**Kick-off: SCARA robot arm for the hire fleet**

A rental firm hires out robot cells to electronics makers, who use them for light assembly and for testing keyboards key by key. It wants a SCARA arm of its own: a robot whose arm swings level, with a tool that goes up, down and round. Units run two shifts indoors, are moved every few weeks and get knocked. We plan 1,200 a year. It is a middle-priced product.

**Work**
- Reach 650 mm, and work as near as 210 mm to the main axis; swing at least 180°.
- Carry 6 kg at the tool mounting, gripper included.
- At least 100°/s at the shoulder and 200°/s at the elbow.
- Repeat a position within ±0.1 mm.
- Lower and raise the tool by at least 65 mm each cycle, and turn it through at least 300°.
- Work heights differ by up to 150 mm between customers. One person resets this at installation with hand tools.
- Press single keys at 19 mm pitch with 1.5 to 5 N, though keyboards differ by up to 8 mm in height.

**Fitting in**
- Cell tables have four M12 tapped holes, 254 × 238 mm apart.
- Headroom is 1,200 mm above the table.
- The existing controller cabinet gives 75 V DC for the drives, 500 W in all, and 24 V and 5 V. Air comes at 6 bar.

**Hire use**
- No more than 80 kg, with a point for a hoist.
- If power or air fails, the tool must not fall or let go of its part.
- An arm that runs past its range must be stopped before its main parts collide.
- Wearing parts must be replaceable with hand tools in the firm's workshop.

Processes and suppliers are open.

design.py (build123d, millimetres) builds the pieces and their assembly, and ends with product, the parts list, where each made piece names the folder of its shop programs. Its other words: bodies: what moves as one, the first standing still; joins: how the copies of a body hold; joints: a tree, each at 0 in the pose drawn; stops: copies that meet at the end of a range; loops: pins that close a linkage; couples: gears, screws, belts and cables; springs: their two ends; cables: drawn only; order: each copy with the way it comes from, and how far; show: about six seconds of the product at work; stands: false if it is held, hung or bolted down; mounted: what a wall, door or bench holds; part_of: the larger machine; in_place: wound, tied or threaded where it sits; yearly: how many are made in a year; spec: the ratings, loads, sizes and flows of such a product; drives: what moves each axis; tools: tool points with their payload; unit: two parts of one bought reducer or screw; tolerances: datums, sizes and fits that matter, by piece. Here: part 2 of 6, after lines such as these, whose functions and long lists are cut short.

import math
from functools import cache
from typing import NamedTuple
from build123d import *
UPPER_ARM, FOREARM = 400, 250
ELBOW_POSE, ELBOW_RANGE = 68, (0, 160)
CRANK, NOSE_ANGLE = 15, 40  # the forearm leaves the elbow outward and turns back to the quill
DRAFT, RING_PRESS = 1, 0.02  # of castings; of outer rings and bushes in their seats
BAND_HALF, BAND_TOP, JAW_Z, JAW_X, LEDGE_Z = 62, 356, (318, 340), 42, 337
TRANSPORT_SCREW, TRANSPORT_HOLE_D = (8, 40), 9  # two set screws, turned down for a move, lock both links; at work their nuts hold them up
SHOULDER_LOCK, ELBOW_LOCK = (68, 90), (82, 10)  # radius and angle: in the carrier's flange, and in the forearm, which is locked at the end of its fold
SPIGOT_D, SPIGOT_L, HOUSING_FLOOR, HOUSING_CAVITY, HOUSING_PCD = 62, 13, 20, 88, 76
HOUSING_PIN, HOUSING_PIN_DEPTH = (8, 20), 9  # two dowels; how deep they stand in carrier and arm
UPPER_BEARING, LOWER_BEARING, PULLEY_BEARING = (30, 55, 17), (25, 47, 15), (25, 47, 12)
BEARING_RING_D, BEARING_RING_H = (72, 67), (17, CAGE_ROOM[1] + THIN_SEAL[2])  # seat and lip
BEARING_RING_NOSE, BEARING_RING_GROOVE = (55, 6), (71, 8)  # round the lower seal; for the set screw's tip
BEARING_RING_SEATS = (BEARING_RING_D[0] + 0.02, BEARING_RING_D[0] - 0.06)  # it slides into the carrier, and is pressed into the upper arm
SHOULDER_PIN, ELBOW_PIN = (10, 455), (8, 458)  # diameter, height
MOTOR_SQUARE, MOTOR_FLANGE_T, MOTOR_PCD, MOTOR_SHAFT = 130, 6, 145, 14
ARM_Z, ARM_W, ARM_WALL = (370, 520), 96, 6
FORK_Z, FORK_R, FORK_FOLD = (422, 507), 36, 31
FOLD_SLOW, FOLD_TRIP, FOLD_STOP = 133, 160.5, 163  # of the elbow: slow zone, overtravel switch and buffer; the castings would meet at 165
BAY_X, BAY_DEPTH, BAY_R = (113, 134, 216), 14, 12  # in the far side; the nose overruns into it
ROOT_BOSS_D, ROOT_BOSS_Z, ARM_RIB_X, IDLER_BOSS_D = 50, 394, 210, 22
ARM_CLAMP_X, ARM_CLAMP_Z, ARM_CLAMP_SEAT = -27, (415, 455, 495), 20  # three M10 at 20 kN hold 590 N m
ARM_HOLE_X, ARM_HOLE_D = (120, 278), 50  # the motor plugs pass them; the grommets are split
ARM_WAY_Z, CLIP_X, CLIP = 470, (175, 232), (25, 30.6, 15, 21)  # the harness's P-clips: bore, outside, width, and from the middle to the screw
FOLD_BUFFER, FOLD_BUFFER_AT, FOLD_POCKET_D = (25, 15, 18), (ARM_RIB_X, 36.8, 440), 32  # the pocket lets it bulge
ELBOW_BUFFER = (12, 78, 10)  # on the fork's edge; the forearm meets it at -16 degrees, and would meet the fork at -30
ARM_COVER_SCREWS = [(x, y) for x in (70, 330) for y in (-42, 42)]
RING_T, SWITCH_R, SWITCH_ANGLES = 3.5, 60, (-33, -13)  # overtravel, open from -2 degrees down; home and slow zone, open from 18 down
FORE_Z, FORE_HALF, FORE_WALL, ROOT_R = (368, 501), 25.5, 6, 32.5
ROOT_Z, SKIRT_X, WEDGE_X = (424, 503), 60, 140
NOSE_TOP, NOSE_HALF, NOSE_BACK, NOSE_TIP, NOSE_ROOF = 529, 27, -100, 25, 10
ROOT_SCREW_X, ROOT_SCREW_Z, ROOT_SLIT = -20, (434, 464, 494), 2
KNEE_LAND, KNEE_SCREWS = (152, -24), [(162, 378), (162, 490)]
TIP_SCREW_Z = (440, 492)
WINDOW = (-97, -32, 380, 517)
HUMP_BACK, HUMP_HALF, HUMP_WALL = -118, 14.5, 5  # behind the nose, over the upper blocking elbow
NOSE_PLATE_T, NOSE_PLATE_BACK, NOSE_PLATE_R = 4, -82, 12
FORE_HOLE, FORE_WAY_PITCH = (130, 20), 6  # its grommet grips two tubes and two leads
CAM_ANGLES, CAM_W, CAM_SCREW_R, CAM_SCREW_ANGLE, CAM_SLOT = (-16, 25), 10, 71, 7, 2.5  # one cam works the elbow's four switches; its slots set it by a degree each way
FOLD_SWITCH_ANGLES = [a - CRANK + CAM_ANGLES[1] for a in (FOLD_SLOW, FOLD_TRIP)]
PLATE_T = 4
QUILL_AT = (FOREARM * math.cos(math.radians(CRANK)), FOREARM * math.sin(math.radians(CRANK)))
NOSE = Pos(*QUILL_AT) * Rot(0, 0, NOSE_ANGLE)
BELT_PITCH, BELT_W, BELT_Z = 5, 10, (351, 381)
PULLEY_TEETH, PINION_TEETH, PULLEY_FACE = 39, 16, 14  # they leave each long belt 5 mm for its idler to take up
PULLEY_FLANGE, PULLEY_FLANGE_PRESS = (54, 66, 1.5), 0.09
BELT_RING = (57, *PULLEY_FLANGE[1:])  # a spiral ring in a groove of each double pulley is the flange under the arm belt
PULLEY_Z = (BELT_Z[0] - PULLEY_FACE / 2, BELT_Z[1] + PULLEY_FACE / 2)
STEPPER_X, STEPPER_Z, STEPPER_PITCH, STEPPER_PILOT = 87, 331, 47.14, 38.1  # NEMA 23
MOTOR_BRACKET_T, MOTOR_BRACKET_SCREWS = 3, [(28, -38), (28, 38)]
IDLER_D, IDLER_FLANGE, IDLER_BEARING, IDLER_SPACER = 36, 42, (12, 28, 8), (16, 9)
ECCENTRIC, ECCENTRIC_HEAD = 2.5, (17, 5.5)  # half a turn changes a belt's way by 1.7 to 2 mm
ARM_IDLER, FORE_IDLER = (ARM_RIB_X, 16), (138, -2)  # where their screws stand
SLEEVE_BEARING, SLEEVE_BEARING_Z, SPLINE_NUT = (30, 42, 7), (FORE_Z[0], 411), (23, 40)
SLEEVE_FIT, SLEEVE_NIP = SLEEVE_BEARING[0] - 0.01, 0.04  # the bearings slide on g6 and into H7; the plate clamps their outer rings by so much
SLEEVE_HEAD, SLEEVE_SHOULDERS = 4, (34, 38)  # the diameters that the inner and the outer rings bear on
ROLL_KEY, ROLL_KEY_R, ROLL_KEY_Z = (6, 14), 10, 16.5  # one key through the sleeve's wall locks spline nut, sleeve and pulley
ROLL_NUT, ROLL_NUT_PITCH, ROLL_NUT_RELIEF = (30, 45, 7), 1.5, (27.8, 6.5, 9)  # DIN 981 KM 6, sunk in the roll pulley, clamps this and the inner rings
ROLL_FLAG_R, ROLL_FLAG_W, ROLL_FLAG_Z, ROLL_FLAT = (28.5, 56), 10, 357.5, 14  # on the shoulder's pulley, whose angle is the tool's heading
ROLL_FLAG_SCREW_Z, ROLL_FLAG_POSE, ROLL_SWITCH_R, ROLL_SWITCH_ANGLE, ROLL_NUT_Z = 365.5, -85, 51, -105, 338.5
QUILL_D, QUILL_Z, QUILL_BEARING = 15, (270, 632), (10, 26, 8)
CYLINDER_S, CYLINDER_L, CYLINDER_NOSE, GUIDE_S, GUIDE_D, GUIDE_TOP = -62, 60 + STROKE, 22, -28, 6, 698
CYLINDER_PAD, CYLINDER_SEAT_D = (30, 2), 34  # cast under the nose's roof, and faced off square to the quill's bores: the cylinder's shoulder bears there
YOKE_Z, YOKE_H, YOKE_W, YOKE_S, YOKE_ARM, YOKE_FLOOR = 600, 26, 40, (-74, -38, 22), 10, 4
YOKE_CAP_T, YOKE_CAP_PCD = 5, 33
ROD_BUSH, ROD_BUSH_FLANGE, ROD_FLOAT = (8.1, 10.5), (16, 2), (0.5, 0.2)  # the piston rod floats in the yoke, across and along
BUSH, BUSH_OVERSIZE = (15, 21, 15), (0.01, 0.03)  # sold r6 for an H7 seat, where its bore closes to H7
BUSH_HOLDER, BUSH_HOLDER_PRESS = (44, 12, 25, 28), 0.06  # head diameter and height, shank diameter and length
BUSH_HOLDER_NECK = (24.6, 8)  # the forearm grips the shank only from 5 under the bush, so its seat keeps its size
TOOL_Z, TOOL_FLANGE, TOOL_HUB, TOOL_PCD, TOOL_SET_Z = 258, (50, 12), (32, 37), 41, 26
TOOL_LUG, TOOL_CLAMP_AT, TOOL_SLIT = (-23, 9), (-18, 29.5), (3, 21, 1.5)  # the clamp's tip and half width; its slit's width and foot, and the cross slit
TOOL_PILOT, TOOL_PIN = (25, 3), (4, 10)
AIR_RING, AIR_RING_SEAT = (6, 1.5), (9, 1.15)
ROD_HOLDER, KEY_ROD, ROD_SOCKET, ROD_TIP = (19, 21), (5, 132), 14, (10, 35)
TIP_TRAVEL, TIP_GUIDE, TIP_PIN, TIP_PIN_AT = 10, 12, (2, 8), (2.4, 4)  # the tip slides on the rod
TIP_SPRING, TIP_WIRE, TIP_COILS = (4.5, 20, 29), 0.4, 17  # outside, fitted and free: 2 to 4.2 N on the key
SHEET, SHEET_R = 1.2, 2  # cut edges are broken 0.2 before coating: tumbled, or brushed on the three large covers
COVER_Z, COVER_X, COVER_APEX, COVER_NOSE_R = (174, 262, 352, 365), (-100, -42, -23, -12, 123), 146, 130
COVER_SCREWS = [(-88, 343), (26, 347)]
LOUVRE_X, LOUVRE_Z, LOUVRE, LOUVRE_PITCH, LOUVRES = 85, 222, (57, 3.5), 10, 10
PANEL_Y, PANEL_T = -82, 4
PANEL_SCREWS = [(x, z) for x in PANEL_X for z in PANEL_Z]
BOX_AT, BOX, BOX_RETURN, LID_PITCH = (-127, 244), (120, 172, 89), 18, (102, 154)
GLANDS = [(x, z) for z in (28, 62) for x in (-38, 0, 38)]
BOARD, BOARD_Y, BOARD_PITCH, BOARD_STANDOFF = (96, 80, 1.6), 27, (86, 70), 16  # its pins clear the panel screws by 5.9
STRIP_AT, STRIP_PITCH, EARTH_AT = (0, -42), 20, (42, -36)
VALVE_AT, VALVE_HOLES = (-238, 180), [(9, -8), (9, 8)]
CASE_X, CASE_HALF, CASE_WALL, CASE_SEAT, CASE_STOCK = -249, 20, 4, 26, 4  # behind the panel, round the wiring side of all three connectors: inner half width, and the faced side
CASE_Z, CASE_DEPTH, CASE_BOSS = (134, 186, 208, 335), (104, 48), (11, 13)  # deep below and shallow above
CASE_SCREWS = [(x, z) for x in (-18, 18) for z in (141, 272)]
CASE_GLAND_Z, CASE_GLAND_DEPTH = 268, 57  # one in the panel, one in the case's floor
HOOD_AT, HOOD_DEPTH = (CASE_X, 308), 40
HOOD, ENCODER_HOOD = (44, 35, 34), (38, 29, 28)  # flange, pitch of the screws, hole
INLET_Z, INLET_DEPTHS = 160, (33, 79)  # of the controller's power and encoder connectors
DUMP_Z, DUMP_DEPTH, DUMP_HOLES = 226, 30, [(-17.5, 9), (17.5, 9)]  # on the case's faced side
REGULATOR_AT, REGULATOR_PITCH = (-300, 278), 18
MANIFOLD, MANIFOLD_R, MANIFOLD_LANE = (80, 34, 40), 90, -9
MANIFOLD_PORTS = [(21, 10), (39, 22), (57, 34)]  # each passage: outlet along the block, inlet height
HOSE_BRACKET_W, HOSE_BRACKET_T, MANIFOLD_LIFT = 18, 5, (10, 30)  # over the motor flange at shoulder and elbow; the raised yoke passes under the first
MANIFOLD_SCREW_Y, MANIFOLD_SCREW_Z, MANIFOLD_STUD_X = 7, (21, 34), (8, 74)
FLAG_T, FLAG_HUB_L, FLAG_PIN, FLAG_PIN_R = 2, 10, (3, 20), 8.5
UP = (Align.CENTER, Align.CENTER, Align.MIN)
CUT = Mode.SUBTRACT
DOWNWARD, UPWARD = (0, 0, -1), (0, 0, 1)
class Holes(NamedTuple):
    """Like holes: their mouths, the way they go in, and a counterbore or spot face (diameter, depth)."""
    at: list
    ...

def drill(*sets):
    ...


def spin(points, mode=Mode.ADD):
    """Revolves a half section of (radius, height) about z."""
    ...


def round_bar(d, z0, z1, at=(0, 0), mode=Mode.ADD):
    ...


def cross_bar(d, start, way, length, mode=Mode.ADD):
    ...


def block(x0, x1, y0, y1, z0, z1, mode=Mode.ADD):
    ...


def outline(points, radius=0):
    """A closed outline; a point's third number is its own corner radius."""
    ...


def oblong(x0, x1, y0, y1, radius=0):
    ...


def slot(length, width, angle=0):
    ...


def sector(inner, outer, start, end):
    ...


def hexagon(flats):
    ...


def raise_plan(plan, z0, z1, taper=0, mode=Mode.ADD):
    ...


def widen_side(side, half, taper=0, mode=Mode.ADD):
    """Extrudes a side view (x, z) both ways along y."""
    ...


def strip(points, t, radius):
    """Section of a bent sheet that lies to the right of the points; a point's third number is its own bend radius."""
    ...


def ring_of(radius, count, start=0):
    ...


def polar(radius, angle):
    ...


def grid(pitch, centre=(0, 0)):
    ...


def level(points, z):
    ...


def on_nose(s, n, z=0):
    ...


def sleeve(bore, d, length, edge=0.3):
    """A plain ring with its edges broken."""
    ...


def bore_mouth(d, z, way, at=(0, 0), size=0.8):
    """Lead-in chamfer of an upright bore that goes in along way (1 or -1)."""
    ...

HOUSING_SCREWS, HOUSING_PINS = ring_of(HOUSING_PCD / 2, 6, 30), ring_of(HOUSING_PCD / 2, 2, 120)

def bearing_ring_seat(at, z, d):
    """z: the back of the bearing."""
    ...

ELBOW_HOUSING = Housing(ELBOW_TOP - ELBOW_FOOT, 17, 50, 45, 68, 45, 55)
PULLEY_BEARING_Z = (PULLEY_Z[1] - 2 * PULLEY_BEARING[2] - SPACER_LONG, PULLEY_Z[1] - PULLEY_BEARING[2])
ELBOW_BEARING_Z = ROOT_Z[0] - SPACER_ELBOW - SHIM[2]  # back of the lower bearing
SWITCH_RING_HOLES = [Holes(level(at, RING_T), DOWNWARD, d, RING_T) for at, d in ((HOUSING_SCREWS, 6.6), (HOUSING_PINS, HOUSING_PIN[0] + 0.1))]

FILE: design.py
def switch_ring_plan():
    a, b = SWITCH_ANGLES[0] - 10, SWITCH_ANGLES[1] + 10
    with BuildSketch() as plan:
        Circle(ELBOW_HOUSING.neck_r)
        add(outline([polar(40, a), (*polar(SWITCH_R + 13, a), 4), (*polar(SWITCH_R + 13, b), 4), polar(40, b)]))
        Circle(SPIGOT_D / 2 + 0.3, mode=CUT)
        with Locations(*[polar(SWITCH_R, a) for a in SWITCH_ANGLES]):
            Circle(4.15, mode=CUT)
    return plan.sketch


def make_switch_ring():
    """The elbow's housing stands on it, so both faces are ground, and it has no paint."""
    with BuildPart() as ring:
        extrude(switch_ring_plan(), RING_T)
        drill(*SWITCH_RING_HOLES)
    return ring.part


# ================================================================ upper arm
ELBOW_AT = (UPPER_ARM, 0)
ARM_PIN_HOLE = Holes([(0, -ARM_W / 2, SHOULDER_PIN[1])], (0, 1, 0), SHOULDER_PIN[0], ARM_W)
ARM_CLAMP_HOLES = Holes([(ARM_CLAMP_X, ARM_W / 2, z) for z in ARM_CLAMP_Z], (0, -1, 0), 11, ARM_W / 2, sunk=(17.5, ARM_W / 2 - ARM_CLAMP_SEAT))
ARM_CLAMP_TAPS = Holes([(ARM_CLAMP_X, 0, z) for z in ARM_CLAMP_Z], (0, -1, 0), 10, 22.5, "tap", True)
LUG_PIN_HOLES = Holes([(UPPER_ARM + x, y, ARM_Z[1]) for x, y in HOUSING_PINS], DOWNWARD, HOUSING_PIN[0], HOUSING_PIN_DEPTH, "ream", True)
CLIP_TAPS = Holes([(x, CLIP[3], ARM_WAY_Z + CLIP[1] / 2) for x in CLIP_X], UPWARD, 6, 12, "tap", True)
FOLD_BUFFER_TAP = Holes([(FOLD_BUFFER_AT[0], ARM_W / 2, FOLD_BUFFER_AT[2])], (0, -1, 0), 6, ARM_W / 2 - FOLD_BUFFER_AT[1] + FOLD_BUFFER[2] + 2, "tap", True,
                        (FOLD_POCKET_D, ARM_W / 2 - FOLD_BUFFER_AT[1]))
LUG_SCREWS = [(UPPER_ARM + x, y, ARM_Z[1]) for x, y in HOUSING_SCREWS]  # the fourth stands over the fork's wall
LUG_TAPS = [Holes(at, DOWNWARD, 6, ARM_Z[1] - FORK_Z[1] + 2, "tap", blind) for at, blind in ((LUG_SCREWS[:3] + LUG_SCREWS[4:], False), (LUG_SCREWS[3:4], True))]
ARM_COVER_TAPS = Holes(level(ARM_COVER_SCREWS, ARM_Z[0]), UPWARD, 4, 9, "tap", True)
ARM_IDLER_TAP = Holes([(*ARM_IDLER, ROOT_BOSS_Z)], UPWARD, 5, 14, "tap", True)
FOLD_SWITCH_TAPS = Holes([(UPPER_ARM + x, y, ARM_Z[1]) for x, y in (polar(SWITCH_R, a) for a in FOLD_SWITCH_ANGLES)], DOWNWARD, 8, ARM_Z[1] - FORK_Z[1], "tap", pitch=1)
FOLD_ANGLE, LUG_BOSS_Z = FOLD_STOP - CRANK, ELBOW_BEARING_Z - BEARING_RING_H[0]
ARM_LOCK_HOLE = Holes([(SHOULDER_LOCK[0], 0, ARM_Z[1])], DOWNWARD, TRANSPORT_HOLE_D, ARM_WALL + 1)
LUG_LOCK_AT = polar(ELBOW_LOCK[0], ELBOW_LOCK[1] + ELBOW_RANGE[1] - CRANK)
LUG_LOCK_TAP = Holes([(UPPER_ARM + LUG_LOCK_AT[0], LUG_LOCK_AT[1], ARM_Z[1])], DOWNWARD, TRANSPORT_SCREW[0], ARM_Z[1] - FORK_Z[1], "tap")


def arm_plan(inset=0):
    half, (start, deepest, end) = ARM_W / 2, BAY_X
    with BuildSketch() as plan:
        add(outline([(0, -half), (UPPER_ARM, -half), (UPPER_ARM, half), (end, half, 2 * BAY_R), (deepest, half - BAY_DEPTH, BAY_R), (start, half, 2 * BAY_R), (0, half)]))
        with Locations((0, 0), ELBOW_AT):
            Circle(half)
        if inset:
            offset(amount=-inset)
    return plan.sketch


def fork_plan(grow=0):
    """What the forearm sweeps between the lugs: open in front, and aslant on the side that it folds to."""
    def slant(t):
        (x, y), (u, v) = polar(FORK_FOLD + grow, FOLD_ANGLE + 90), polar(t, FOLD_ANGLE)
        return UPPER_ARM + x + u, y + v
    far = slant(165)
    with BuildSketch() as plan:
        add(outline([(UPPER_ARM - grow, -70), (UPPER_ARM + 70, -70), (UPPER_ARM + 70, far[1]), far, slant(0), (UPPER_ARM - grow, -20)]))
        with Locations(ELBOW_AT):
            Circle(FORK_R + grow)
    return plan.sketch


def arm_form():
    with BuildPart() as form:
        raise_plan(arm_plan(), *ARM_Z, DRAFT)
        fillet(form.edges().group_by(Axis.Z)[-1], 3)
    return form.part


def arm_room():
    """The hollow, open below, round the bosses, ribs and the fork's walls."""
    roof = ARM_Z[1] - ARM_WALL
    with BuildPart() as rib:
        block(ARM_RIB_X - 3, ARM_RIB_X + 3, -ARM_W, ARM_W, ROOT_BOSS_Z + 3, roof)
        cross_bar(56, (ARM_RIB_X - 5, 0, 470), (1, 0, 0), 10, CUT)
    with BuildPart() as room:
        raise_plan(arm_plan(ARM_WALL), ARM_Z[0], roof, DRAFT)
        fillet(room.edges().group_by(Axis.Z)[-1], 4)
        round_bar(ROOT_BOSS_D, ROOT_BOSS_Z, roof, mode=CUT)
        block(-ARM_W, 3, -ARM_W, ARM_W, ROOT_BOSS_Z + 3, roof, CUT)  # the clamp's cheeks
        cross_bar(22, (0, -ARM_W, SHOULDER_PIN[1]), (0, 1, 0), 2 * ARM_W, CUT)
        add(rib.part, mode=CUT)
        for d, depth in ((FOLD_POCKET_D + 9, FOLD_BUFFER_TAP.sunk[1]), (14, FOLD_BUFFER_TAP.depth)):
            cross_bar(d, FOLD_BUFFER_TAP.at[0], FOLD_BUFFER_TAP.way, depth + ARM_WALL, CUT)
        for x, y, z in CLIP_TAPS.at:
            round_bar(14, z, roof, (x, y), CUT)
        round_bar(IDLER_BOSS_D, ROOT_BOSS_Z, ROOT_BOSS_Z + 22, ARM_IDLER, CUT)
        raise_plan(fork_plan(ARM_WALL), FORK_Z[0] - ARM_WALL, roof, mode=CUT)
        round_bar(BEARING_RING_D[0] + 14, LUG_BOSS_Z, FORK_Z[0], ELBOW_AT, CUT)
        block(UPPER_ARM - 22, UPPER_ARM + ARM_W, -ARM_W, ARM_W, LUG_BOSS_Z, FORK_Z[0], CUT)
        for at in ARM_COVER_SCREWS:
            round_bar(10.5, ARM_Z[0], ARM_Z[0] + 16, at, CUT)
    return room.part


def make_upper_arm():
    with BuildPart() as arm:
        add(arm_form())
        add(arm_room(), mode=CUT)
        raise_plan(fork_plan(), *FORK_Z, mode=CUT)
        round_bar(UPPER_BEARING[0], ROOT_BOSS_Z, ARM_Z[1], mode=CUT)
        bore_mouth(UPPER_BEARING[0], ARM_Z[1], -1, size=0.5)
        block(-ARM_W, 0, -ROOT_SLIT / 2, ROOT_SLIT / 2, *ARM_Z, CUT)
        round_bar(SPIGOT_D, FORK_Z[1], ARM_Z[1], ELBOW_AT, CUT)
        bore_mouth(SPIGOT_D, ARM_Z[1], -1, ELBOW_AT)
        bearing_ring_seat(ELBOW_AT, ELBOW_BEARING_Z, BEARING_RING_SEATS[1])
        for x in ARM_HOLE_X:
            round_bar(ARM_HOLE_D, ARM_Z[1] - ARM_WALL, ARM_Z[1], (x, 0), CUT)
        drill(ARM_PIN_HOLE, ARM_CLAMP_HOLES, ARM_CLAMP_TAPS, *LUG_TAPS, LUG_PIN_HOLES, ARM_COVER_TAPS, ARM_IDLER_TAP, CLIP_TAPS, FOLD_SWITCH_TAPS, FOLD_BUFFER_TAP, ARM_LOCK_HOLE, LUG_LOCK_TAP)
    return arm.part


def make_elbow_buffer():
    with BuildPart() as buffer:
        Box(*ELBOW_BUFFER, align=(Align.MIN, Align.CENTER, Align.MIN))
        fillet(buffer.edges().filter_by(Axis.Z).group_by(Axis.X)[-1], 3)
    return buffer.part


def make_arm_cover():
    with BuildPart() as cover:
        with BuildSketch() as plan:
            add(arm_plan(1.5))
            add(oblong(36, UPPER_ARM - 36, -ARM_W, ARM_W), mode=Mode.INTERSECT)
            corners = plan.vertices().group_by(Axis.X)
            fillet(corners[0] + corners[-1], 3)
            with Locations(*ARM_COVER_SCREWS):
                Circle(2.25, mode=CUT)
        extrude(amount=SHEET)
    return cover.part


# ================================================================ forearm
PLATE_SCREWS = [(88, -14), (147, -18), on_nose(18, -19)[:2], on_nose(18, 19)[:2]]
ROOT_HOLES = Holes([(ROOT_SCREW_X, ROOT_R, z) for z in ROOT_SCREW_Z], (0, -1, 0), 5.5, ROOT_R, sunk=(9.5, ROOT_R - 9))
ROOT_TAPS = Holes([(ROOT_SCREW_X, -ROOT_R, z) for z in ROOT_SCREW_Z], (0, 1, 0), 5, ROOT_R - ROOT_SLIT / 2, "tap", sunk=(6, 13))
ROOT_PIN_HOLE = Holes([(0, -ROOT_R, ELBOW_PIN[1])], (0, 1, 0), ELBOW_PIN[0], 2 * ROOT_R)
KNEE_TAPS = Holes([(x, KNEE_LAND[1], z) for x, z in KNEE_SCREWS], (0, 1, 0), 4, 12, "tap")
TIP_TAPS = Holes([on_nose(NOSE_TIP, 0, z) for z in TIP_SCREW_Z], (*polar(-1, NOSE_ANGLE), 0), 4, 9, "tap")
CAM_SCREWS = [polar(CAM_SCREW_R, s * CAM_SCREW_ANGLE) for s in (-1, 1)]
CAM_TAPS = Holes(level(CAM_SCREWS, FORE_Z[1]), DOWNWARD, 4, FORE_WALL + 1, "tap")
GUIDE_TAP = Holes([on_nose(GUIDE_S, 0, NOSE_TOP)], DOWNWARD, 5, 12, "tap", True)
CYLINDER_HOLE = Holes([on_nose(CYLINDER_S, 0, NOSE_TOP)], DOWNWARD, CYLINDER_NOSE + 0.2, NOSE_ROOF)
CYLINDER_SEAT = Holes([on_nose(CYLINDER_S, 0, NOSE_TOP - NOSE_ROOF - CYLINDER_PAD[1])], UPWARD, CYLINDER_SEAT_D, CYLINDER_PAD[1])
PLATE_TAPS = Holes(level(PLATE_SCREWS, FORE_Z[0]), UPWARD, 4, 10, "tap", True)
FORE_IDLER_TAP = Holes([(*FORE_IDLER, FORE_Z[0])], UPWARD, 5, 10, "tap", True)
FORE_LOCK_HOLE = Holes([(*polar(*ELBOW_LOCK), FORE_Z[1])], DOWNWARD, TRANSPORT_HOLE_D, FORE_WALL + 4)
SLEEVE_SEAT_TOP = SLEEVE_BEARING_Z[1] + SLEEVE_BEARING[2]


def knee(y, n):
    """Where a line along the first part, at y, meets one along the nose, at n."""
    x0, y0, _ = on_nose(0, n)
    return x0 + (y - y0) / math.tan(math.radians(NOSE_ANGLE)), y


def forearm_points(inset, tip):
    """The outline from the near knee round the nose to the far knee."""
    half, nose, corner = FORE_HALF - inset, NOSE_HALF - inset, max(8 - inset / 2, 4)
    return [(*knee(-half, -nose), 6), (*on_nose(tip, -nose)[:2], corner), (*on_nose(tip, nose)[:2], corner), (*knee(half, nose), 10)]


def wedge_plan(inset=0, tip=NOSE_TIP + 2):
    """Under the root's level the far side is cut away, so that the forearm folds past the upper arm."""
    half = FORE_HALF - inset
    start = [(SKIRT_X + inset, -half, 2), (SKIRT_X + inset, 5.5 - FORE_HALF, 2)] if inset < 3 else [(SKIRT_X + 42, -half, 3), (SKIRT_X + 42, -4, 3)]
    return outline([start[0], *forearm_points(inset, tip), (WEDGE_X + inset, half, 10), start[1]])


def hump_plan(inset=0):
    return NOSE * oblong(HUMP_BACK + inset, NOSE_BACK + 15, inset - HUMP_HALF, HUMP_HALF - inset, 9 - inset)


def forearm_form():
    """The outside as cast; the parting is at the root's underside."""
    with BuildSketch() as plan:
        add(outline([(0, -FORE_HALF), *forearm_points(0, NOSE_TIP + 2), (0, FORE_HALF)]))
        Circle(ROOT_R)
        fillet(plan.vertices().filter_by_position(Axis.X, 10, 30), 25)
    with BuildPart() as hump:
        raise_plan(hump_plan(), FORE_Z[1] - 1, NOSE_TOP - NOSE_ROOF + HUMP_WALL, DRAFT)
        fillet(hump.edges().group_by(Axis.Z)[-1], 3)
    with BuildPart() as form:
        raise_plan(plan.sketch, ROOT_Z[0], NOSE_TOP, DRAFT)
        step = outline([(-400, FORE_Z[1]), (NOSE_BACK - 8, FORE_Z[1], 5), (NOSE_BACK, NOSE_TOP + 1), (-400, NOSE_TOP + 1)])
        extrude(NOSE * (Plane.XZ * step), 300, both=True, mode=CUT)
        add(hump.part)
        raise_plan(wedge_plan(), ROOT_Z[0], FORE_Z[0], DRAFT)
        with Locations((0, 0, FORE_Z[1])):
            Cone(23, 22, ROOT_Z[1] - FORE_Z[1], align=UP)
    return form.part


def forearm_room():
    """The hollow, open below."""
    half, inset, floor = FORE_HALF - FORE_WALL - 0.5, FORE_WALL + 0.5, ROOT_Z[0] + FORE_WALL
    with BuildPart() as nose:
        block(NOSE_BACK + 5, -34, -half, half, floor, NOSE_TOP - NOSE_ROOF)
    with BuildPart() as boss:
        block(-27, 40, -40, 40, FORE_Z[0], SLEEVE_SEAT_TOP + 8)
    with BuildPart() as room:
        raise_plan(outline([(42, -half, 8), *forearm_points(inset, NOSE_TIP - 8), (42, half, 8)]), floor, FORE_Z[1] - FORE_WALL)
        fillet(room.edges().group_by(Axis.Z)[-1], 3)
        raise_plan(wedge_plan(inset, NOSE_TIP - 8), FORE_Z[0], floor)
        add(NOSE * nose.part)
        raise_plan(hump_plan(HUMP_WALL), floor, NOSE_TOP - NOSE_ROOF)
        add(NOSE * boss.part, mode=CUT)
        cross_bar(CYLINDER_PAD[0], CYLINDER_SEAT.at[0], UPWARD, CYLINDER_PAD[1], CUT)
        raise_plan(oblong(140, 172, -FORE_HALF, -13, 4), FORE_Z[0], FORE_Z[1], mode=CUT)
        raise_plan(oblong(FORE_IDLER[0] - 7, FORE_IDLER[0] + 7, -FORE_HALF - 7, FORE_IDLER[1] + 7, 6), FORE_Z[0], FORE_Z[0] + 16, mode=CUT)
    return room.part


def forearm_window():
    """Behind the nose cover: both throttles' needles, the blocking elbows' release pins and the reed switches face it."""
    with BuildPart() as window:
        extrude(NOSE * (Plane.XZ.offset(NOSE_HALF - 10) * oblong(*WINDOW, 8)), 15)
    return window.part


def make_forearm():
    with BuildPart() as tip:
        block(NOSE_TIP, NOSE_TIP + 5, -40, 40, FORE_Z[0], NOSE_TOP)
    with BuildPart() as arm:
        add(forearm_form())
        add(forearm_room(), mode=CUT)
        add([forearm_window(), NOSE * tip.part], mode=CUT)
        block(KNEE_LAND[0], 200, -40, KNEE_LAND[1], FORE_Z[0], NOSE_TOP, CUT)
        round_bar(UPPER_BEARING[0], *ROOT_Z, mode=CUT)
        bore_mouth(UPPER_BEARING[0], ROOT_Z[1], -1, size=0.5)
        block(-ROOT_R - 1, 0, -ROOT_SLIT / 2, ROOT_SLIT / 2, *ROOT_Z, CUT)
        round_bar(SLEEVE_BEARING[1], FORE_Z[0], SLEEVE_SEAT_TOP - SLEEVE_NIP, QUILL_AT, CUT)
        round_bar(SLEEVE_SHOULDERS[1], FORE_Z[0], SLEEVE_SEAT_TOP + 13, QUILL_AT, CUT)
        bore_mouth(SLEEVE_BEARING[1], FORE_Z[0], 1, QUILL_AT, 0.5)
        round_bar(BUSH_HOLDER[2], FORE_Z[1] - FORE_WALL, NOSE_TOP, QUILL_AT, CUT)
        bore_mouth(BUSH_HOLDER[2], NOSE_TOP, -1, QUILL_AT, 0.5)
        round_bar(FORE_HOLE[1], FORE_Z[1] - FORE_WALL, FORE_Z[1], (FORE_HOLE[0], 0), CUT)
        drill(ROOT_HOLES, ROOT_TAPS, ROOT_PIN_HOLE, KNEE_TAPS, TIP_TAPS, CAM_TAPS, GUIDE_TAP, CYLINDER_SEAT, CYLINDER_HOLE, PLATE_TAPS, FORE_IDLER_TAP, FORE_LOCK_HOLE)
    return arm.part


def make_elbow_cam():
    with BuildPart() as cam:
        with BuildSketch():
            add(sector(SWITCH_R - CAM_W / 2, SWITCH_R + CAM_W / 2, *CAM_ANGLES))
            add(sector(SWITCH_R, CAM_SCREW_R + 5, -CAM_SCREW_ANGLE - 5, CAM_SCREW_ANGLE + 5))
            with Locations(*[Location(at, s * CAM_SCREW_ANGLE) for at, s in zip(CAM_SCREWS, (-1, 1))]):
                SlotCenterToCenter(CAM_SLOT, 4.3, 90, mode=CUT)
        extrude(amount=FLAG_T)
    return cam.part


def make_forearm_plate():
    """Shuts the forearm and clamps the outer rings of the sleeve's bearings."""
    half = FORE_HALF - 2
    with BuildPart() as plate:
        extrude(outline([(78, -half, 3), *forearm_points(2, NOSE_TIP - 0.5), (WEDGE_X + 1, half + 1, 6), (78, -11.5, 3)]), PLATE_T)
        with Locations(*PLATE_SCREWS):
            Hole(2.25)
        with Locations(FORE_IDLER):
            Hole(2.75)
        with Locations(QUILL_AT):
            Hole(SLEEVE_SHOULDERS[1] / 2)
    return plate.part


def make_nose_plate():
    """The bush holder's head and the cylinder's nut bear on it."""
    with BuildPart() as plate:
        extrude(oblong(NOSE_PLATE_BACK, NOSE_TIP, 1 - NOSE_HALF, NOSE_HALF - 1, NOSE_PLATE_R), NOSE_PLATE_T)
        for s, d in ((0, BUSH_HOLDER[2]), (GUIDE_S, GUIDE_D), (CYLINDER_S, CYLINDER_NOSE)):
            with Locations((s, 0)):
                Hole(d / 2 + 0.25)
    return plate.part


def make_nose_cover():
    gap, low = NOSE_HALF + 0.5, FORE_Z[0] - 1
    line = [(KNEE_LAND[0] + 1, KNEE_LAND[1]), knee(KNEE_LAND[1], -gap), (*on_nose(NOSE_TIP, -gap)[:2], 4), on_nose(NOSE_TIP, NOSE_HALF - 4)[:2]]
    step = outline([(-200, FORE_Z[1]), (NOSE_BACK - 3, FORE_Z[1]), (NOSE_BACK + 3, NOSE_TOP), (-200, NOSE_TOP)])
    with BuildPart() as cover:
        raise_plan(strip(line, SHEET, SHEET_R), low, NOSE_TOP)
        extrude(NOSE * (Plane.XZ * step), 60, both=True, mode=CUT)
        for x, z in KNEE_SCREWS:
            cross_bar(4.5, (x, KNEE_LAND[1], z), (0, -1, 0), SHEET, CUT)
        for at in TIP_TAPS.at:
            cross_bar(4.5, at, (*polar(1, NOSE_ANGLE), 0), SHEET, CUT)
    return cover.part


# ================================================================ roll drive
def pitch_radius(teeth):
    return teeth * BELT_PITCH / (2 * math.pi)


def pulley_outline(teeth):
    """T5 grooves, the first on +x."""
    tip = pitch_radius(teeth) - 0.42
    groove = [(tip, -1.6), (tip - 1.95, -0.9), (tip - 1.95, 0.9), (tip, 1.6)]
    return [polar(r, 360 * k / teeth + math.degrees(w / r)) for k in range(teeth) for r, w in groove]


def toothed_rim(length):
    """With a spigot at its foot for the flange that the belt rests on."""
    round_bar(PULLEY_FLANGE[0] + PULLEY_FLANGE_PRESS, 0, PULLEY_FLANGE[2])
    raise_plan(outline(pulley_outline(PULLEY_TEETH)), PULLEY_FLANGE[2], length)


def make_pulley_flange():
    bore, d, t = PULLEY_FLANGE
    with BuildPart() as flange:
        round_bar(d, 0, t)
        Hole(bore / 2)
        chamfer(flange.edges().filter_by(GeomType.CIRCLE).group_by(Axis.Z)[-1], 0.3)
    return flange.part


DOUBLE_PULLEY_L, PULLEY_FLOAT = PULLEY_Z[1] - PULLEY_Z[0], 0.2  # the lower seat is deeper, so that the spacers don't strain the bearings

BELT_GROOVE, BELT_RING_Z, TOP_FLANGE_Z = (*BELT_RING[:2], BELT_RING[2] + 0.1), DOUBLE_PULLEY_L - PULLEY_FACE, DOUBLE_PULLEY_L - PULLEY_FLANGE[2]
ROLL_FLAT_Z = ROLL_FLAG_Z - 0.5 - PULLEY_Z[0]
ROLL_FLAG_TAP = Holes([(ROLL_FLAG_R[0], 0, ROLL_FLAG_SCREW_Z - PULLEY_Z[0])], (-1, 0, 0), 4, 8.5, "tap")

def make_double_pulley():
    (low, high), (groove, d, t) = (z - PULLEY_Z[0] for z in PULLEY_BEARING_Z), BELT_GROOVE
    with BuildPart() as pulley:
        toothed_rim(TOP_FLANGE_Z)
        round_bar(PULLEY_FLANGE[0] + PULLEY_FLANGE_PRESS, TOP_FLANGE_Z, DOUBLE_PULLEY_L)  # the shoulder's pulley has a flange over the arm belt too
        spin([(groove / 2, BELT_RING_Z), (d / 2, BELT_RING_Z), (d / 2, BELT_RING_Z + t), (groove / 2, BELT_RING_Z + t)], CUT)
        Hole(PULLEY_BEARING[1] / 2 - 3)
        round_bar(PULLEY_BEARING[1] - RING_PRESS, 0, low + PULLEY_BEARING[2] + PULLEY_FLOAT, mode=CUT)
        round_bar(PULLEY_BEARING[1] - RING_PRESS, high, DOUBLE_PULLEY_L, mode=CUT)
        bore_mouth(PULLEY_BEARING[1], 0, 1, size=0.5)
        bore_mouth(PULLEY_BEARING[1], DOUBLE_PULLEY_L, -1, size=0.5)
        block(ROLL_FLAG_R[0], 40, -20, 20, ROLL_FLAT_Z, ROLL_FLAT_Z + ROLL_FLAT, CUT)  # between the belts, for the roll flag
        drill(ROLL_FLAG_TAP)
    return pulley.part


ROLL_FLAG_HOLE = Holes([(ROLL_FLAG_R[0] + FLAG_T, 0, ROLL_FLAG_SCREW_Z - ROLL_FLAG_Z)], (-1, 0, 0), 4.3, FLAG_T)


def make_roll_flag():
    """Its upper edge lies against the wall of the pulley's flat."""
    back, tip = ROLL_FLAG_R[0] + FLAG_T, ROLL_FLAG_R[1]
    with BuildPart() as flag:
        widen_side(strip([(back, ROLL_FLAT - 0.55), (back, FLAG_T), (tip, FLAG_T)], FLAG_T, FLAG_T), ROLL_FLAG_W / 2)
        drill(ROLL_FLAG_HOLE)
    return flag.part


ROLL_PULLEY_L, ROLL_KEYWAY = FORE_Z[0] - PULLEY_Z[0], ROLL_KEY_R + ROLL_KEY[0] + 0.2


def make_roll_pulley():
    with BuildPart() as pulley:
        toothed_rim(PULLEY_FACE)
        round_bar(36, PULLEY_FACE, ROLL_PULLEY_L)
        Hole(SLEEVE_BEARING[0] / 2)
        round_bar(ROLL_NUT[1] + 2, 0, ROLL_NUT[2], mode=CUT)
        bore_mouth(SLEEVE_BEARING[0], ROLL_PULLEY_L, -1, size=0.4)
        block(0, ROLL_KEYWAY, -ROLL_KEY[0] / 2, ROLL_KEY[0] / 2, 0, ROLL_PULLEY_L, CUT)
    return pulley.part


SLEEVE_L = SLEEVE_SEAT_TOP + SLEEVE_HEAD - PULLEY_Z[0]


def roll_keyway(x):
    """Its outline, so far from the axis."""
    return Plane.YZ.offset(x) * Pos(0, ROLL_KEY_Z) * slot(ROLL_KEY[1], ROLL_KEY[0], 90)


def make_spline_sleeve():
    neck, low, high = ROLL_NUT_RELIEF
    with BuildPart() as tube:
        round_bar(ROLL_NUT[0], 0, low)
        round_bar(neck, low, high)
        round_bar(SLEEVE_FIT, high, SLEEVE_L - SLEEVE_HEAD)
        round_bar(SLEEVE_SHOULDERS[0], SLEEVE_L - SLEEVE_HEAD, SLEEVE_L)
        Hole(QUILL_D / 2 + 2)
        round_bar(SPLINE_NUT[0], 0, SPLINE_NUT[1], mode=CUT)
        rims = tube.edges().filter_by(GeomType.CIRCLE).group_by(Axis.Z)
        chamfer(rims[0] + rims[-1], 0.5)
        extrude(roll_keyway(ROLL_KEY_R), 10, mode=CUT)
    return tube.part


SLEEVE_SPACER_L = SLEEVE_BEARING_Z[1] - SLEEVE_BEARING_Z[0] - SLEEVE_BEARING[2]  # the two spacers are paired within 0.02, so that clamping leaves the bearings their play


def make_sleeve_spacer():
    return sleeve(SLEEVE_BEARING[0] + 0.1, SLEEVE_SHOULDERS[0], SLEEVE_SPACER_L)


def make_outer_spacer():
    return sleeve(SLEEVE_SHOULDERS[1], SLEEVE_BEARING[1] - 0.1, SLEEVE_SPACER_L)


def make_idler():
    half, r, seat = PULLEY_FACE / 2, IDLER_D / 2, (IDLER_BEARING[1] - RING_PRESS) / 2
    with BuildPart() as idler:
        spin([(seat + 0.5, -half), (IDLER_FLANGE / 2, -half), (IDLER_FLANGE / 2, 1.5 - half), (r, 1.5 - half), (r, half - 1.5), (IDLER_FLANGE / 2, half - 1.5),
              (IDLER_FLANGE / 2, half), (seat - 2, half), (seat - 2, IDLER_BEARING[2] / 2), (seat, IDLER_BEARING[2] / 2), (seat, 0.5 - half)])
    return idler.part


ECCENTRIC_Z = (-1 - ECCENTRIC_HEAD[1], IDLER_BEARING[2] + IDLER_SPACER[1] - 0.5)  # from the bearing's underside
ECCENTRIC_HOLE = Holes([(-ECCENTRIC, 0, ECCENTRIC_Z[0])], UPWARD, 5.2, ECCENTRIC_Z[1] - ECCENTRIC_Z[0], sunk=(9, 5))


def eccentric_profile():
    """Collar and journal."""
    collar, r, top = IDLER_SPACER[0] / 2, IDLER_BEARING[0] / 2, ECCENTRIC_Z[1]
    return [(0, -1), (collar, -1), (collar, 0), (r, 0), (r, top - 0.3), (r - 0.3, top), (0, top)]


def make_idler_eccentric():
    """A spanner turns it about its screw and tightens the belt; the screw then clamps it, bearing and spacer."""
    with BuildPart() as stud:
        raise_plan(hexagon(ECCENTRIC_HEAD[0]), ECCENTRIC_Z[0], -1)
        spin(eccentric_profile())
        drill(ECCENTRIC_HOLE)
    return stud.part


def make_idler_spacer():
    return sleeve(IDLER_BEARING[0] + 0.1, *IDLER_SPACER)


STEPPER_SCREWS = grid((STEPPER_PITCH, STEPPER_PITCH), (STEPPER_X, 0))


def make_motor_bracket():
    t, step = MOTOR_BRACKET_T, JAW_X + 1
    line = [(18, JAW_Z[0]), (step, JAW_Z[0]), (step + 9, STEPPER_Z + t), (STEPPER_X + 32, STEPPER_Z + t)]
    with BuildPart() as bracket:
        widen_side(strip(line, t, t), MOTOR_BRACKET_SCREWS[1][1] + 9)
        round_bar(BEARING_RING_NOSE[0] + 5, JAW_Z[0] - t, JAW_Z[0], mode=CUT)
        round_bar(STEPPER_PILOT + 0.3, STEPPER_Z, STEPPER_Z + t, (STEPPER_X, 0), CUT)
        with BuildSketch(Plane.XY.offset(JAW_Z[0])):
            with Locations(*MOTOR_BRACKET_SCREWS):
                SlotCenterToCenter(4, 5.5)
        extrude(amount=-t, mode=CUT)
        for at in STEPPER_SCREWS:  # for clinch nuts
            round_bar(6.4, STEPPER_Z, STEPPER_Z + t, at, CUT)
    return bracket.part


def cover_line(inset=0):
    half = BAND_HALF - inset
    return [(COVER_X[0], -half), (COVER_X[4] - inset, -half), (COVER_APEX - inset, 0, COVER_NOSE_R), (COVER_X[4] - inset, half), (COVER_X[0], half)]


def make_louvred_cover():
    (x0, x1, x2, x3, _), (z0, z1, z2, z3) = COVER_X, COVER_Z
    with BuildSketch() as side:
        add(outline([(x0, z1, 2), (x2, z1, 2), (x3, z0, 2), (200, z0), (200, z3), (x1, z3, 2), (x1, z2, 1), (x0, z2, 2)]))
        with Locations(*[(LOUVRE_X, LOUVRE_Z + k * LOUVRE_PITCH) for k in range(LOUVRES)]):
            SlotOverall(*LOUVRE, mode=CUT)
        with Locations(*COVER_SCREWS):
            Circle(2.25, mode=CUT)
    with BuildPart() as cover:
        raise_plan(strip(cover_line(), SHEET, SHEET_R), z0, z3)
        widen_side(side.sketch, 80, mode=Mode.INTERSECT)
    return cover.part


def make_cover_lid():
    top, half, back, front = COVER_Z[3], BAND_HALF - SHEET, COVER_X[1], COVER_X[4] - 6
    flat = half - SHEET_R
    line = [(half, LEDGE_Z), (half, top - SHEET), (-half, top - SHEET), (-half, LEDGE_Z)]
    with BuildPart() as lid:
        extrude(Plane.YZ.offset(back) * strip(line, SHEET, SHEET_R), front - back, dir=(1, 0, 0))
        raise_plan(outline([(front, 2 - flat), (COVER_X[4] + 0.5, 2 - flat), (COVER_APEX - 1, 0, COVER_NOSE_R), (COVER_X[4] + 0.5, flat - 2), (front, flat - 2)]), top - SHEET, top)
        raise_plan(oblong(back - 50, 36, -36, 36, 35), top - SHEET, top, mode=CUT)
        cross_bar(5.4, (COVER_SCREWS[1][0], -80, COVER_SCREWS[1][1]), (0, 1, 0), 160, CUT)
    return lid.part


# ================================================================ stroke and tool
def make_bush_holder():
    (head, tall, shank, deep), (neck, long) = BUSH_HOLDER, BUSH_HOLDER_NECK
    with BuildPart() as holder:
        round_bar(head, 0, tall)
        round_bar(neck, -long, 0)
        round_bar(shank + BUSH_HOLDER_PRESS, -deep, -long)
        Hole(QUILL_D / 2 + 1)
        round_bar(BUSH[1], tall - BUSH[2], tall, mode=CUT)
        rims = holder.edges().filter_by(GeomType.CIRCLE).group_by(Axis.Z)
        chamfer(rims[0] + rims[-1], 0.6)
    return holder.part


YOKE_CAP_SCREWS = ring_of(YOKE_CAP_PCD / 2, 4, 45)
YOKE_TAPS = Holes(level(YOKE_CAP_SCREWS, YOKE_H), DOWNWARD, 3, 9, "tap", True)
YOKE_GUIDE_HOLE = Holes([(GUIDE_S, 0, YOKE_H)], DOWNWARD, GUIDE_D + 0.4, YOKE_H)
YOKE_ROD_HOLE = Holes([(CYLINDER_S, 0, YOKE_H)], DOWNWARD, ROD_BUSH[1] + ROD_FLOAT[0], YOKE_ARM)


def yoke_plan():
    back, mid, front = YOKE_S
    return outline([(back, -11, 6), (mid, -YOKE_W / 2, 10), (front, -YOKE_W / 2, 4), (front, YOKE_W / 2, 4), (mid, YOKE_W / 2, 10), (back, 11, 6)])


def make_yoke():
    with BuildPart() as yoke:
        extrude(yoke_plan(), YOKE_H)
        block(YOKE_S[0] - 1, YOKE_S[1], -YOKE_W, YOKE_W, 0, YOKE_H - YOKE_ARM, CUT)
        round_bar(QUILL_BEARING[1], YOKE_FLOOR, YOKE_H, mode=CUT)
        round_bar(QUILL_D + 5, 0, YOKE_H, mode=CUT)
        bore_mouth(QUILL_BEARING[1], YOKE_H, -1, size=0.5)
        drill(YOKE_TAPS, YOKE_GUIDE_HOLE, YOKE_ROD_HOLE)
    return yoke.part


def make_rod_bush():
    """The rod's two nuts clamp it, not the yoke, so the rod takes no bending; the quill's bearings take the cylinder's moment."""
    with BuildPart() as bush:
        round_bar(ROD_BUSH_FLANGE[0], -ROD_BUSH_FLANGE[1], 0)
        round_bar(ROD_BUSH[1], 0, YOKE_ARM + ROD_FLOAT[1])
        Hole(ROD_BUSH[0] / 2)
        chamfer(bush.edges().filter_by(GeomType.CIRCLE).group_by(Axis.Z)[0], 0.3)
    return bush.part


YOKE_CAP_HOLES = Holes(level(YOKE_CAP_SCREWS, YOKE_CAP_T), DOWNWARD, 3.4, YOKE_CAP_T)


def make_yoke_cap():
    with BuildPart() as cap:
        round_bar(YOKE_W, 0, YOKE_CAP_T)
        round_bar(QUILL_BEARING[1] - 0.1, YOKE_FLOOR + 2 * QUILL_BEARING[2] - YOKE_H, 0)
        Hole(10.5)
        rims = cap.edges().filter_by(GeomType.CIRCLE).group_by(Axis.Z)
        chamfer(rims[0] + rims[-1], 0.4)
        drill(YOKE_CAP_HOLES)
    return cap.part


STUD_L, STUD_RELIEF = 8, 2


def threaded_pin(d, length, thread):
    """A pin with a threaded stud under its shoulder."""
    r, neck = thread / 2, thread / 2 - 0.6
    with BuildPart() as pin:
        spin([(0, -STUD_L), (neck, -STUD_L), (r, 0.6 - STUD_L), (r, -STUD_RELIEF), (neck, -STUD_RELIEF), (neck, 0),
              (d / 2, 0), (d / 2, length - 0.5), (d / 2 - 0.5, length), (0, length)])
    return pin.part


def make_guide_rod():
    return threaded_pin(GUIDE_D, GUIDE_TOP - NOSE_TOP, 5)


ROD_FLAT_X, ROD_FLAT_L = TIP_PIN_AT[0] - TIP_PIN[0] / 2 - 0.1, TIP_TRAVEL + TIP_PIN[0]
ROD_FLAT_Z = KEY_ROD[1] - TIP_GUIDE + TIP_PIN_AT[1] - TIP_TRAVEL / 2  # its middle
TIP_PIN_HOLE = Holes([(TIP_PIN_AT[0], -ROD_TIP[0] / 2, TIP_PIN_AT[1])], (0, 1, 0), TIP_PIN[0], ROD_TIP[0])


def make_key_rod():
    with BuildPart() as rod:
        round_bar(KEY_ROD[0], 0, KEY_ROD[1])
        chamfer(rod.edges().filter_by(GeomType.CIRCLE), 0.5)
        block(ROD_FLAT_X, 5, -5, 5, ROD_FLAT_Z - ROD_FLAT_L / 2, ROD_FLAT_Z + ROD_FLAT_L / 2, CUT)  # the tip's pin runs in it
    return rod.part


def make_rod_tip():
    with BuildPart() as tip:
        round_bar(ROD_TIP[0], 0, ROD_TIP[1])
        chamfer(tip.edges().group_by(Axis.Z)[-1], 1.5)
        round_bar(KEY_ROD[0] + 0.1, 0, TIP_GUIDE + TIP_SPRING[1], mode=CUT)
        drill(TIP_PIN_HOLE)
    return tip.part


def make_tip_spring():
    with BuildPart() as spring:
        round_bar(TIP_SPRING[0], 0, TIP_SPRING[1])
        Hole(TIP_SPRING[0] / 2 - TIP_WIRE)
    return spring.part


ROD_SET_Z = ROD_HOLDER[1] - ROD_SOCKET / 2
HOLDER_TAP = Holes([(ROD_HOLDER[0] / 2, 0, ROD_SET_Z)], (-1, 0, 0), 4, (ROD_HOLDER[0] - KEY_ROD[0]) / 2 + 1.2, "tap")


def make_rod_holder():
    with BuildPart() as holder:
        add(threaded_pin(*ROD_HOLDER, 5))
        round_bar(KEY_ROD[0] + 0.1, ROD_HOLDER[1] - ROD_SOCKET, ROD_HOLDER[1], mode=CUT)
        drill(HOLDER_TAP)
    return holder.part


TOOL_SCREWS = ring_of(TOOL_PCD / 2, 4, 45)
TOOL_HOLES = Holes(level(TOOL_SCREWS, 0), UPWARD, 4.5, TOOL_FLANGE[1])
AIR_RING_Z = (TOOL_PILOT[1] + AIR_RING_SEAT[1] / 2, QUILL_Z[0] - TOOL_Z - AIR_RING_SEAT[1] / 2)  # against the gripper and the quill's end
TOOL_SET_TAP = Holes([(TOOL_HUB[0] / 2, 0, TOOL_SET_Z)], (-1, 0, 0), 6, 10, "tap")
TOOL_PIN_HOLE = Holes([(TOOL_PCD / 2, 0, 0)], UPWARD, TOOL_PIN[0], TOOL_PIN[1] / 2, "ream", True)
TOOL_CLAMP_HOLE = Holes([(TOOL_CLAMP_AT[0], -TOOL_LUG[1], TOOL_CLAMP_AT[1])], (0, 1, 0), 5.5, TOOL_LUG[1], sunk=(9.5, 0.5), over=6)
TOOL_CLAMP_TAP = Holes([(TOOL_CLAMP_AT[0], 0, TOOL_CLAMP_AT[1])], (0, 1, 0), 5, TOOL_LUG[1] + 2, "tap")


def tool_hub_plan():
    with BuildSketch() as plan:
        Circle(TOOL_HUB[0] / 2)
        add(oblong(TOOL_LUG[0], 0, -TOOL_LUG[1], TOOL_LUG[1], 2))
        fillet(plan.vertices().filter_by_position(Axis.X, -15, -10), 5.5)
    return plan.sketch


def tool_flange_round():
    """As it leaves the lathe."""
    with BuildPart() as flange:
        round_bar(TOOL_FLANGE[0], 0, TOOL_HUB[1])
        chamfer(flange.edges().group_by(Axis.Z)[0], 0.6)
        Hole(2.5)  # the gripper's air
        for d, z0, z1, mouth, way in ((QUILL_D, QUILL_Z[0] - TOOL_Z, TOOL_HUB[1], TOOL_HUB[1], -1), (TOOL_PILOT[0], 0, TOOL_PILOT[1], 0, 1)):
            round_bar(d, z0, z1, mode=CUT)
            bore_mouth(d, mouth, way, size=0.5)
        with Locations(*[(0, 0, z) for z in AIR_RING_Z]):
            Cylinder(AIR_RING_SEAT[0] / 2, AIR_RING_SEAT[1], mode=CUT)
    return flange.part


def make_tool_flange():
    """Its hub is clamped on the quill, and a set screw on the quill's flat clocks it; a pilot and a dowel locate the tool."""
    wide, foot, cross = TOOL_SLIT
    with BuildPart() as flange:
        add(tool_flange_round())
        raise_plan(oblong(-30, 30, -30, 30) - tool_hub_plan(), TOOL_FLANGE[1], TOOL_HUB[1], mode=CUT)
        block(-30, 0, -wide / 2, wide / 2, foot + cross, TOOL_HUB[1], CUT)
        block(-30, 0, -30, 30, foot, foot + cross, CUT)
        drill(TOOL_HOLES, TOOL_SET_TAP, TOOL_PIN_HOLE, TOOL_CLAMP_HOLE, TOOL_CLAMP_TAP)
    return flange.part


# ================================================================ box, valve panel and hose manifolds
BOX_SCREWS = [(x - BOX_AT[0], z - BOX_AT[1]) for x, z in PANEL_SCREWS]
BOARD_POSTS = grid(BOARD_PITCH, (0, BOARD_Y))
STRIP_SCREWS = [(STRIP_AT[0] + s * STRIP_PITCH / 2, STRIP_AT[1]) for s in (-1, 1)]


def make_junction_box():
    (w, h, deep), t, r = BOX, SHEET, SHEET_R
    x, y, flat_x, flat_y = w / 2 - t, h / 2 - t, w / 2 - t - r - 1, h / 2 - t - r - 1
    ends = [(-h / 2 + BOX_RETURN, deep - t), (-y, deep - t), (-y, t), (y, t), (y, deep - t), (h / 2 - BOX_RETURN, deep - t)]
    with BuildPart() as box:
        widen_side(strip([(-x, deep), (-x, t), (x, t), (x, deep)], t, r), flat_y)
        extrude(Plane.YZ * strip(ends, t, r), flat_x, both=True)
        for side in (-1, 1):  # the side walls run on to shut the corners
            block(*sorted((side * x, side * w / 2)), -h / 2, h / 2, t + r + 1.5, deep)
            block(-x + 0.5, x - 0.5, *sorted((side * y, side * h / 2)), t + r + 1.5, deep - t - r - 1.5)
        for points, d in ((BOX_SCREWS, 6.6), (BOARD_POSTS, 4.2), (STRIP_SCREWS, 3.4), ([EARTH_AT], 4.5)):
            for at in points:
                round_bar(d, 0, t, at, CUT)
        for at in grid(LID_PITCH):
            round_bar(5.4, deep - t, deep, at, CUT)
        for u, z in GLANDS:
            cross_bar(16.3, (u, -h / 2, z), (0, 1, 0), t, CUT)
    return box.part


def make_box_lid():
    with BuildPart() as lid:
        with BuildSketch():
            RectangleRounded(BOX[0], BOX[1], 2)
            with Locations(*grid(LID_PITCH)):
                Circle(2.25, mode=CUT)
        extrude(amount=SHEET)
    return lid.part


def make_terminal_board():
    with BuildPart() as board:
        Box(*BOARD, align=UP)
        with Locations(*grid(BOARD_PITCH)):
            Hole(1.6)
    return board.part


VALVE_SCREWS = [(VALVE_AT[0] + x, VALVE_AT[1] + y) for x, y in VALVE_HOLES]
REGULATOR_SCREWS = [(REGULATOR_AT[0] + s * REGULATOR_PITCH / 2, REGULATOR_AT[1] + 8) for s in (-1, 1)]
PANEL_M3 = Holes(level(VALVE_SCREWS + REGULATOR_SCREWS + [(BOX_AT[0] + x, BOX_AT[1] + y) for x, y in STRIP_SCREWS], PANEL_T), DOWNWARD, 3, PANEL_T, "tap")
PANEL_M4 = Holes(level(grid((HOOD[1], HOOD[1]), HOOD_AT) + [(BOX_AT[0] + EARTH_AT[0], BOX_AT[1] + EARTH_AT[1])], PANEL_T), DOWNWARD, 4, PANEL_T, "tap")
PANEL_CASE_SCREWS = [(CASE_X + x, z) for x, z in CASE_SCREWS]


def make_valve_panel():
    """It is the connector case's lid too."""
    left, right, low, high = CASE_X - CASE_SEAT, CASE_X + CASE_SEAT, CASE_Z[0], CASE_Z[-1]
    edge = [(-72, 168), (-72, 222), (-100, 250), (-100, 312), (-180, 312), (-180, 244), (right, 244), (right, high), (left, high), (left, 294),
            (-316, 294), (-316, 264), (left, 264), (left, low), (right, low), (right, 168)]
    with BuildPart() as panel:
        extrude(outline(edge, 2), PANEL_T)
        for points, d in ((PANEL_SCREWS, 6.6), (PANEL_CASE_SCREWS, 4.5), ([HOOD_AT], HOOD[2]), ([(CASE_X, CASE_GLAND_Z)], 16.3)):
            with Locations(*points):
                Hole(d / 2)
        drill(PANEL_M3, PANEL_M4)
    return panel.part


INLET_HOODS = (HOOD, ENCODER_HOOD)
INLET_SEATS = [Plane((CASE_SEAT, INLET_Z, depth), x_dir=(0, 0, lever), z_dir=(1, 0, 0)) for depth, lever in zip(INLET_DEPTHS, (-1, 1))]
DUMP_SEAT = Plane((CASE_SEAT, DUMP_Z, DUMP_DEPTH), x_dir=(0, 1, 0), z_dir=(1, 0, 0))
INLET_HOLES = [Holes([tuple(seat.origin)], (-1, 0, 0), hole, CASE_SEAT - CASE_HALF) for seat, (_, _, hole) in zip(INLET_SEATS, INLET_HOODS)]
INLET_TAPS = Holes([tuple(seat.from_local_coords(at)) for seat, (_, pitch, _) in zip(INLET_SEATS, INLET_HOODS) for at in grid((pitch, pitch))], (-1, 0, 0), 4, CASE_SEAT - CASE_HALF + 1, "tap")
DUMP_TAPS = Holes([tuple(DUMP_SEAT.from_local_coords(at)) for at in DUMP_HOLES], (-1, 0, 0), 3, CASE_SEAT - CASE_HALF, "tap")
CASE_TAPS = Holes(level(CASE_SCREWS, 0), UPWARD, 4, 9, "tap", True)
CASE_RELIEFS = Holes([(CASE_X - x, z, 0) for x, z in VALVE_SCREWS], UPWARD, 4, 2)  # notches in the rim's inner edge, over the valve screws' tips
CASE_GLAND_TAP = Holes([(0, CASE_Z[0], CASE_GLAND_DEPTH)], (0, 1, 0), 16, 2 * CASE_WALL + 2, "tap", sunk=(24, 3), pitch=1.5)


def case_block(inset, side):
    """The case's shape, so far inside its skin; z is the depth behind the panel, and x = side is the wall that is faced."""
    (low, knee, waist, high), (deep, shallow) = CASE_Z, CASE_DEPTH
    back = [(low - 1, -1), (low - 1, deep - inset), (knee - inset / 2, deep - inset, 12 - inset), (waist - inset / 2, shallow - inset, 12 + inset), (high + 1, shallow - inset), (high + 1, -1)]
    with BuildPart() as form:
        raise_plan(oblong(inset - CASE_HALF - CASE_WALL, side, low + inset, high - inset, 8 - inset), 0, deep + 1, DRAFT)
        extrude(Plane.YZ * outline(back), 2 * CASE_SEAT, both=True, mode=Mode.INTERSECT)
    return form.part


def case_form():
    """The outside as cast, with stock on the faced side."""
    return case_block(0, CASE_SEAT + CASE_STOCK)


def case_room():
    with BuildPart() as room:
        add(case_block(CASE_WALL, CASE_HALF + 2))
        block(CASE_HALF, 2 * CASE_SEAT, CASE_Z[0], CASE_Z[-1], 0, CASE_DEPTH[0], CUT)
        for at in CASE_SCREWS:
            round_bar(CASE_BOSS[0], 0, CASE_BOSS[1], at, CUT)
        cross_bar(CASE_GLAND_TAP.sunk[0] + 2 * CASE_WALL, CASE_GLAND_TAP.at[0], CASE_GLAND_TAP.way, CASE_GLAND_TAP.depth, CUT)
    return room.part


def make_connector_case():
    """Shuts in the three connectors' terminations and the links between them; its bare rim and its screws earth it to the panel."""
    with BuildPart() as case:
        add(case_form())
        add(case_room(), mode=CUT)
        block(CASE_SEAT, 2 * CASE_SEAT, CASE_Z[0], CASE_Z[-1], 0, CASE_DEPTH[0], CUT)
        drill(*INLET_HOLES, INLET_TAPS, DUMP_TAPS, CASE_TAPS, CASE_RELIEFS, CASE_GLAND_TAP)
    return case.part


MANIFOLD_TAPS = Holes([(0, MANIFOLD_SCREW_Y, z) for z in MANIFOLD_SCREW_Z], (1, 0, 0), 5, 11, "tap", True)
MANIFOLD_INLETS = Holes([(0, MANIFOLD_LANE, z) for _, z in MANIFOLD_PORTS], (1, 0, 0), 6, 7, "tap", True)
MANIFOLD_OUTLETS = Holes([(x, MANIFOLD_LANE, 0) for x, _ in MANIFOLD_PORTS], UPWARD, 6, 6, "tap", True)
MANIFOLD_STUDS = [Holes([(x, 0, z) for x in MANIFOLD_STUD_X], way, 3, 7, "tap", True) for z, way in ((MANIFOLD[2], DOWNWARD), (0, UPWARD))]  # for the small screws at its corners
MANIFOLD_RUNS = [Holes([(0, MANIFOLD_LANE, z)], (1, 0, 0), 5, x + 2, blind=True) for x, z in MANIFOLD_PORTS]
MANIFOLD_DROPS = [Holes([(x, MANIFOLD_LANE, 0)], UPWARD, 4, z, blind=True) for x, z in MANIFOLD_PORTS]


def make_hose_manifold():
    with BuildPart() as manifold:
        Box(*MANIFOLD, align=(Align.MIN, Align.CENTER, Align.MIN))
        drill(MANIFOLD_TAPS, MANIFOLD_INLETS, MANIFOLD_OUTLETS, *MANIFOLD_STUDS, *MANIFOLD_RUNS, *MANIFOLD_DROPS)
    return manifold.part


def hose_bracket_holes(lift):
    inner = MANIFOLD_R - MOTOR_PCD / 2 - HOSE_BRACKET_T
    return Holes([(0, 0, HOSE_BRACKET_T)], DOWNWARD, 8.5, HOSE_BRACKET_T), Holes([(inner, 0, lift + z) for z in MANIFOLD_SCREW_Z], (1, 0, 0), 5.5, HOSE_BRACKET_T)


def hose_bracket(lift):
    """Lies under a motor screw, at the origin, and carries a manifold."""
    t, reach = HOSE_BRACKET_T, MANIFOLD_R - MOTOR_PCD / 2
    with BuildPart() as bracket:
        widen_side(strip([(-7, t), (reach - t, t), (reach - t, lift + MANIFOLD[2])], t, t), HOSE_BRACKET_W / 2)
        drill(*hose_bracket_holes(lift))
    return bracket.part


def make_shoulder_hose_bracket():
    return hose_bracket(MANIFOLD_LIFT[0])


def make_elbow_hose_bracket():
    return hose_bracket(MANIFOLD_LIFT[1])


# ================================================================ standard parts
CLIP_LEGS = 2.2
CAP_HEAD = {3: (5.5, 2.5), 4: (7, 3), 5: (8.5, 4), 6: (10, 5), 8: (13, 6), 10: (16, 8)}  # diameter, key


def shank(d, length):
    spin([(0, 0), (d / 2, 0), (d / 2, 0.5 - length), (d / 2 - 0.5, -length), (0, -length)])


def hex_socket(flats, top, depth):
    raise_plan(hexagon(flats), top - depth, top, mode=CUT)


@cache
def make_cap_screw(d, length):
    head, key = CAP_HEAD[d]
    with BuildPart() as screw:
        round_bar(head, 0, d)
        chamfer(screw.edges().group_by(Axis.Z)[-1], 0.08 * d)
        shank(d, length)
        hex_socket(key, d, 0.55 * d)
    return screw.part


@cache
def make_button_screw(d, length):
    with BuildPart() as screw:
        spin([(0, 0), (0.95 * d, 0), (0.95 * d, 0.1 * d), (0.75 * d, 0.35 * d), (0.4 * d, 0.55 * d), (0, 0.55 * d)])
        shank(d, length)
        hex_socket(0.6 * d, 0.55 * d, 0.35 * d)
    return screw.part
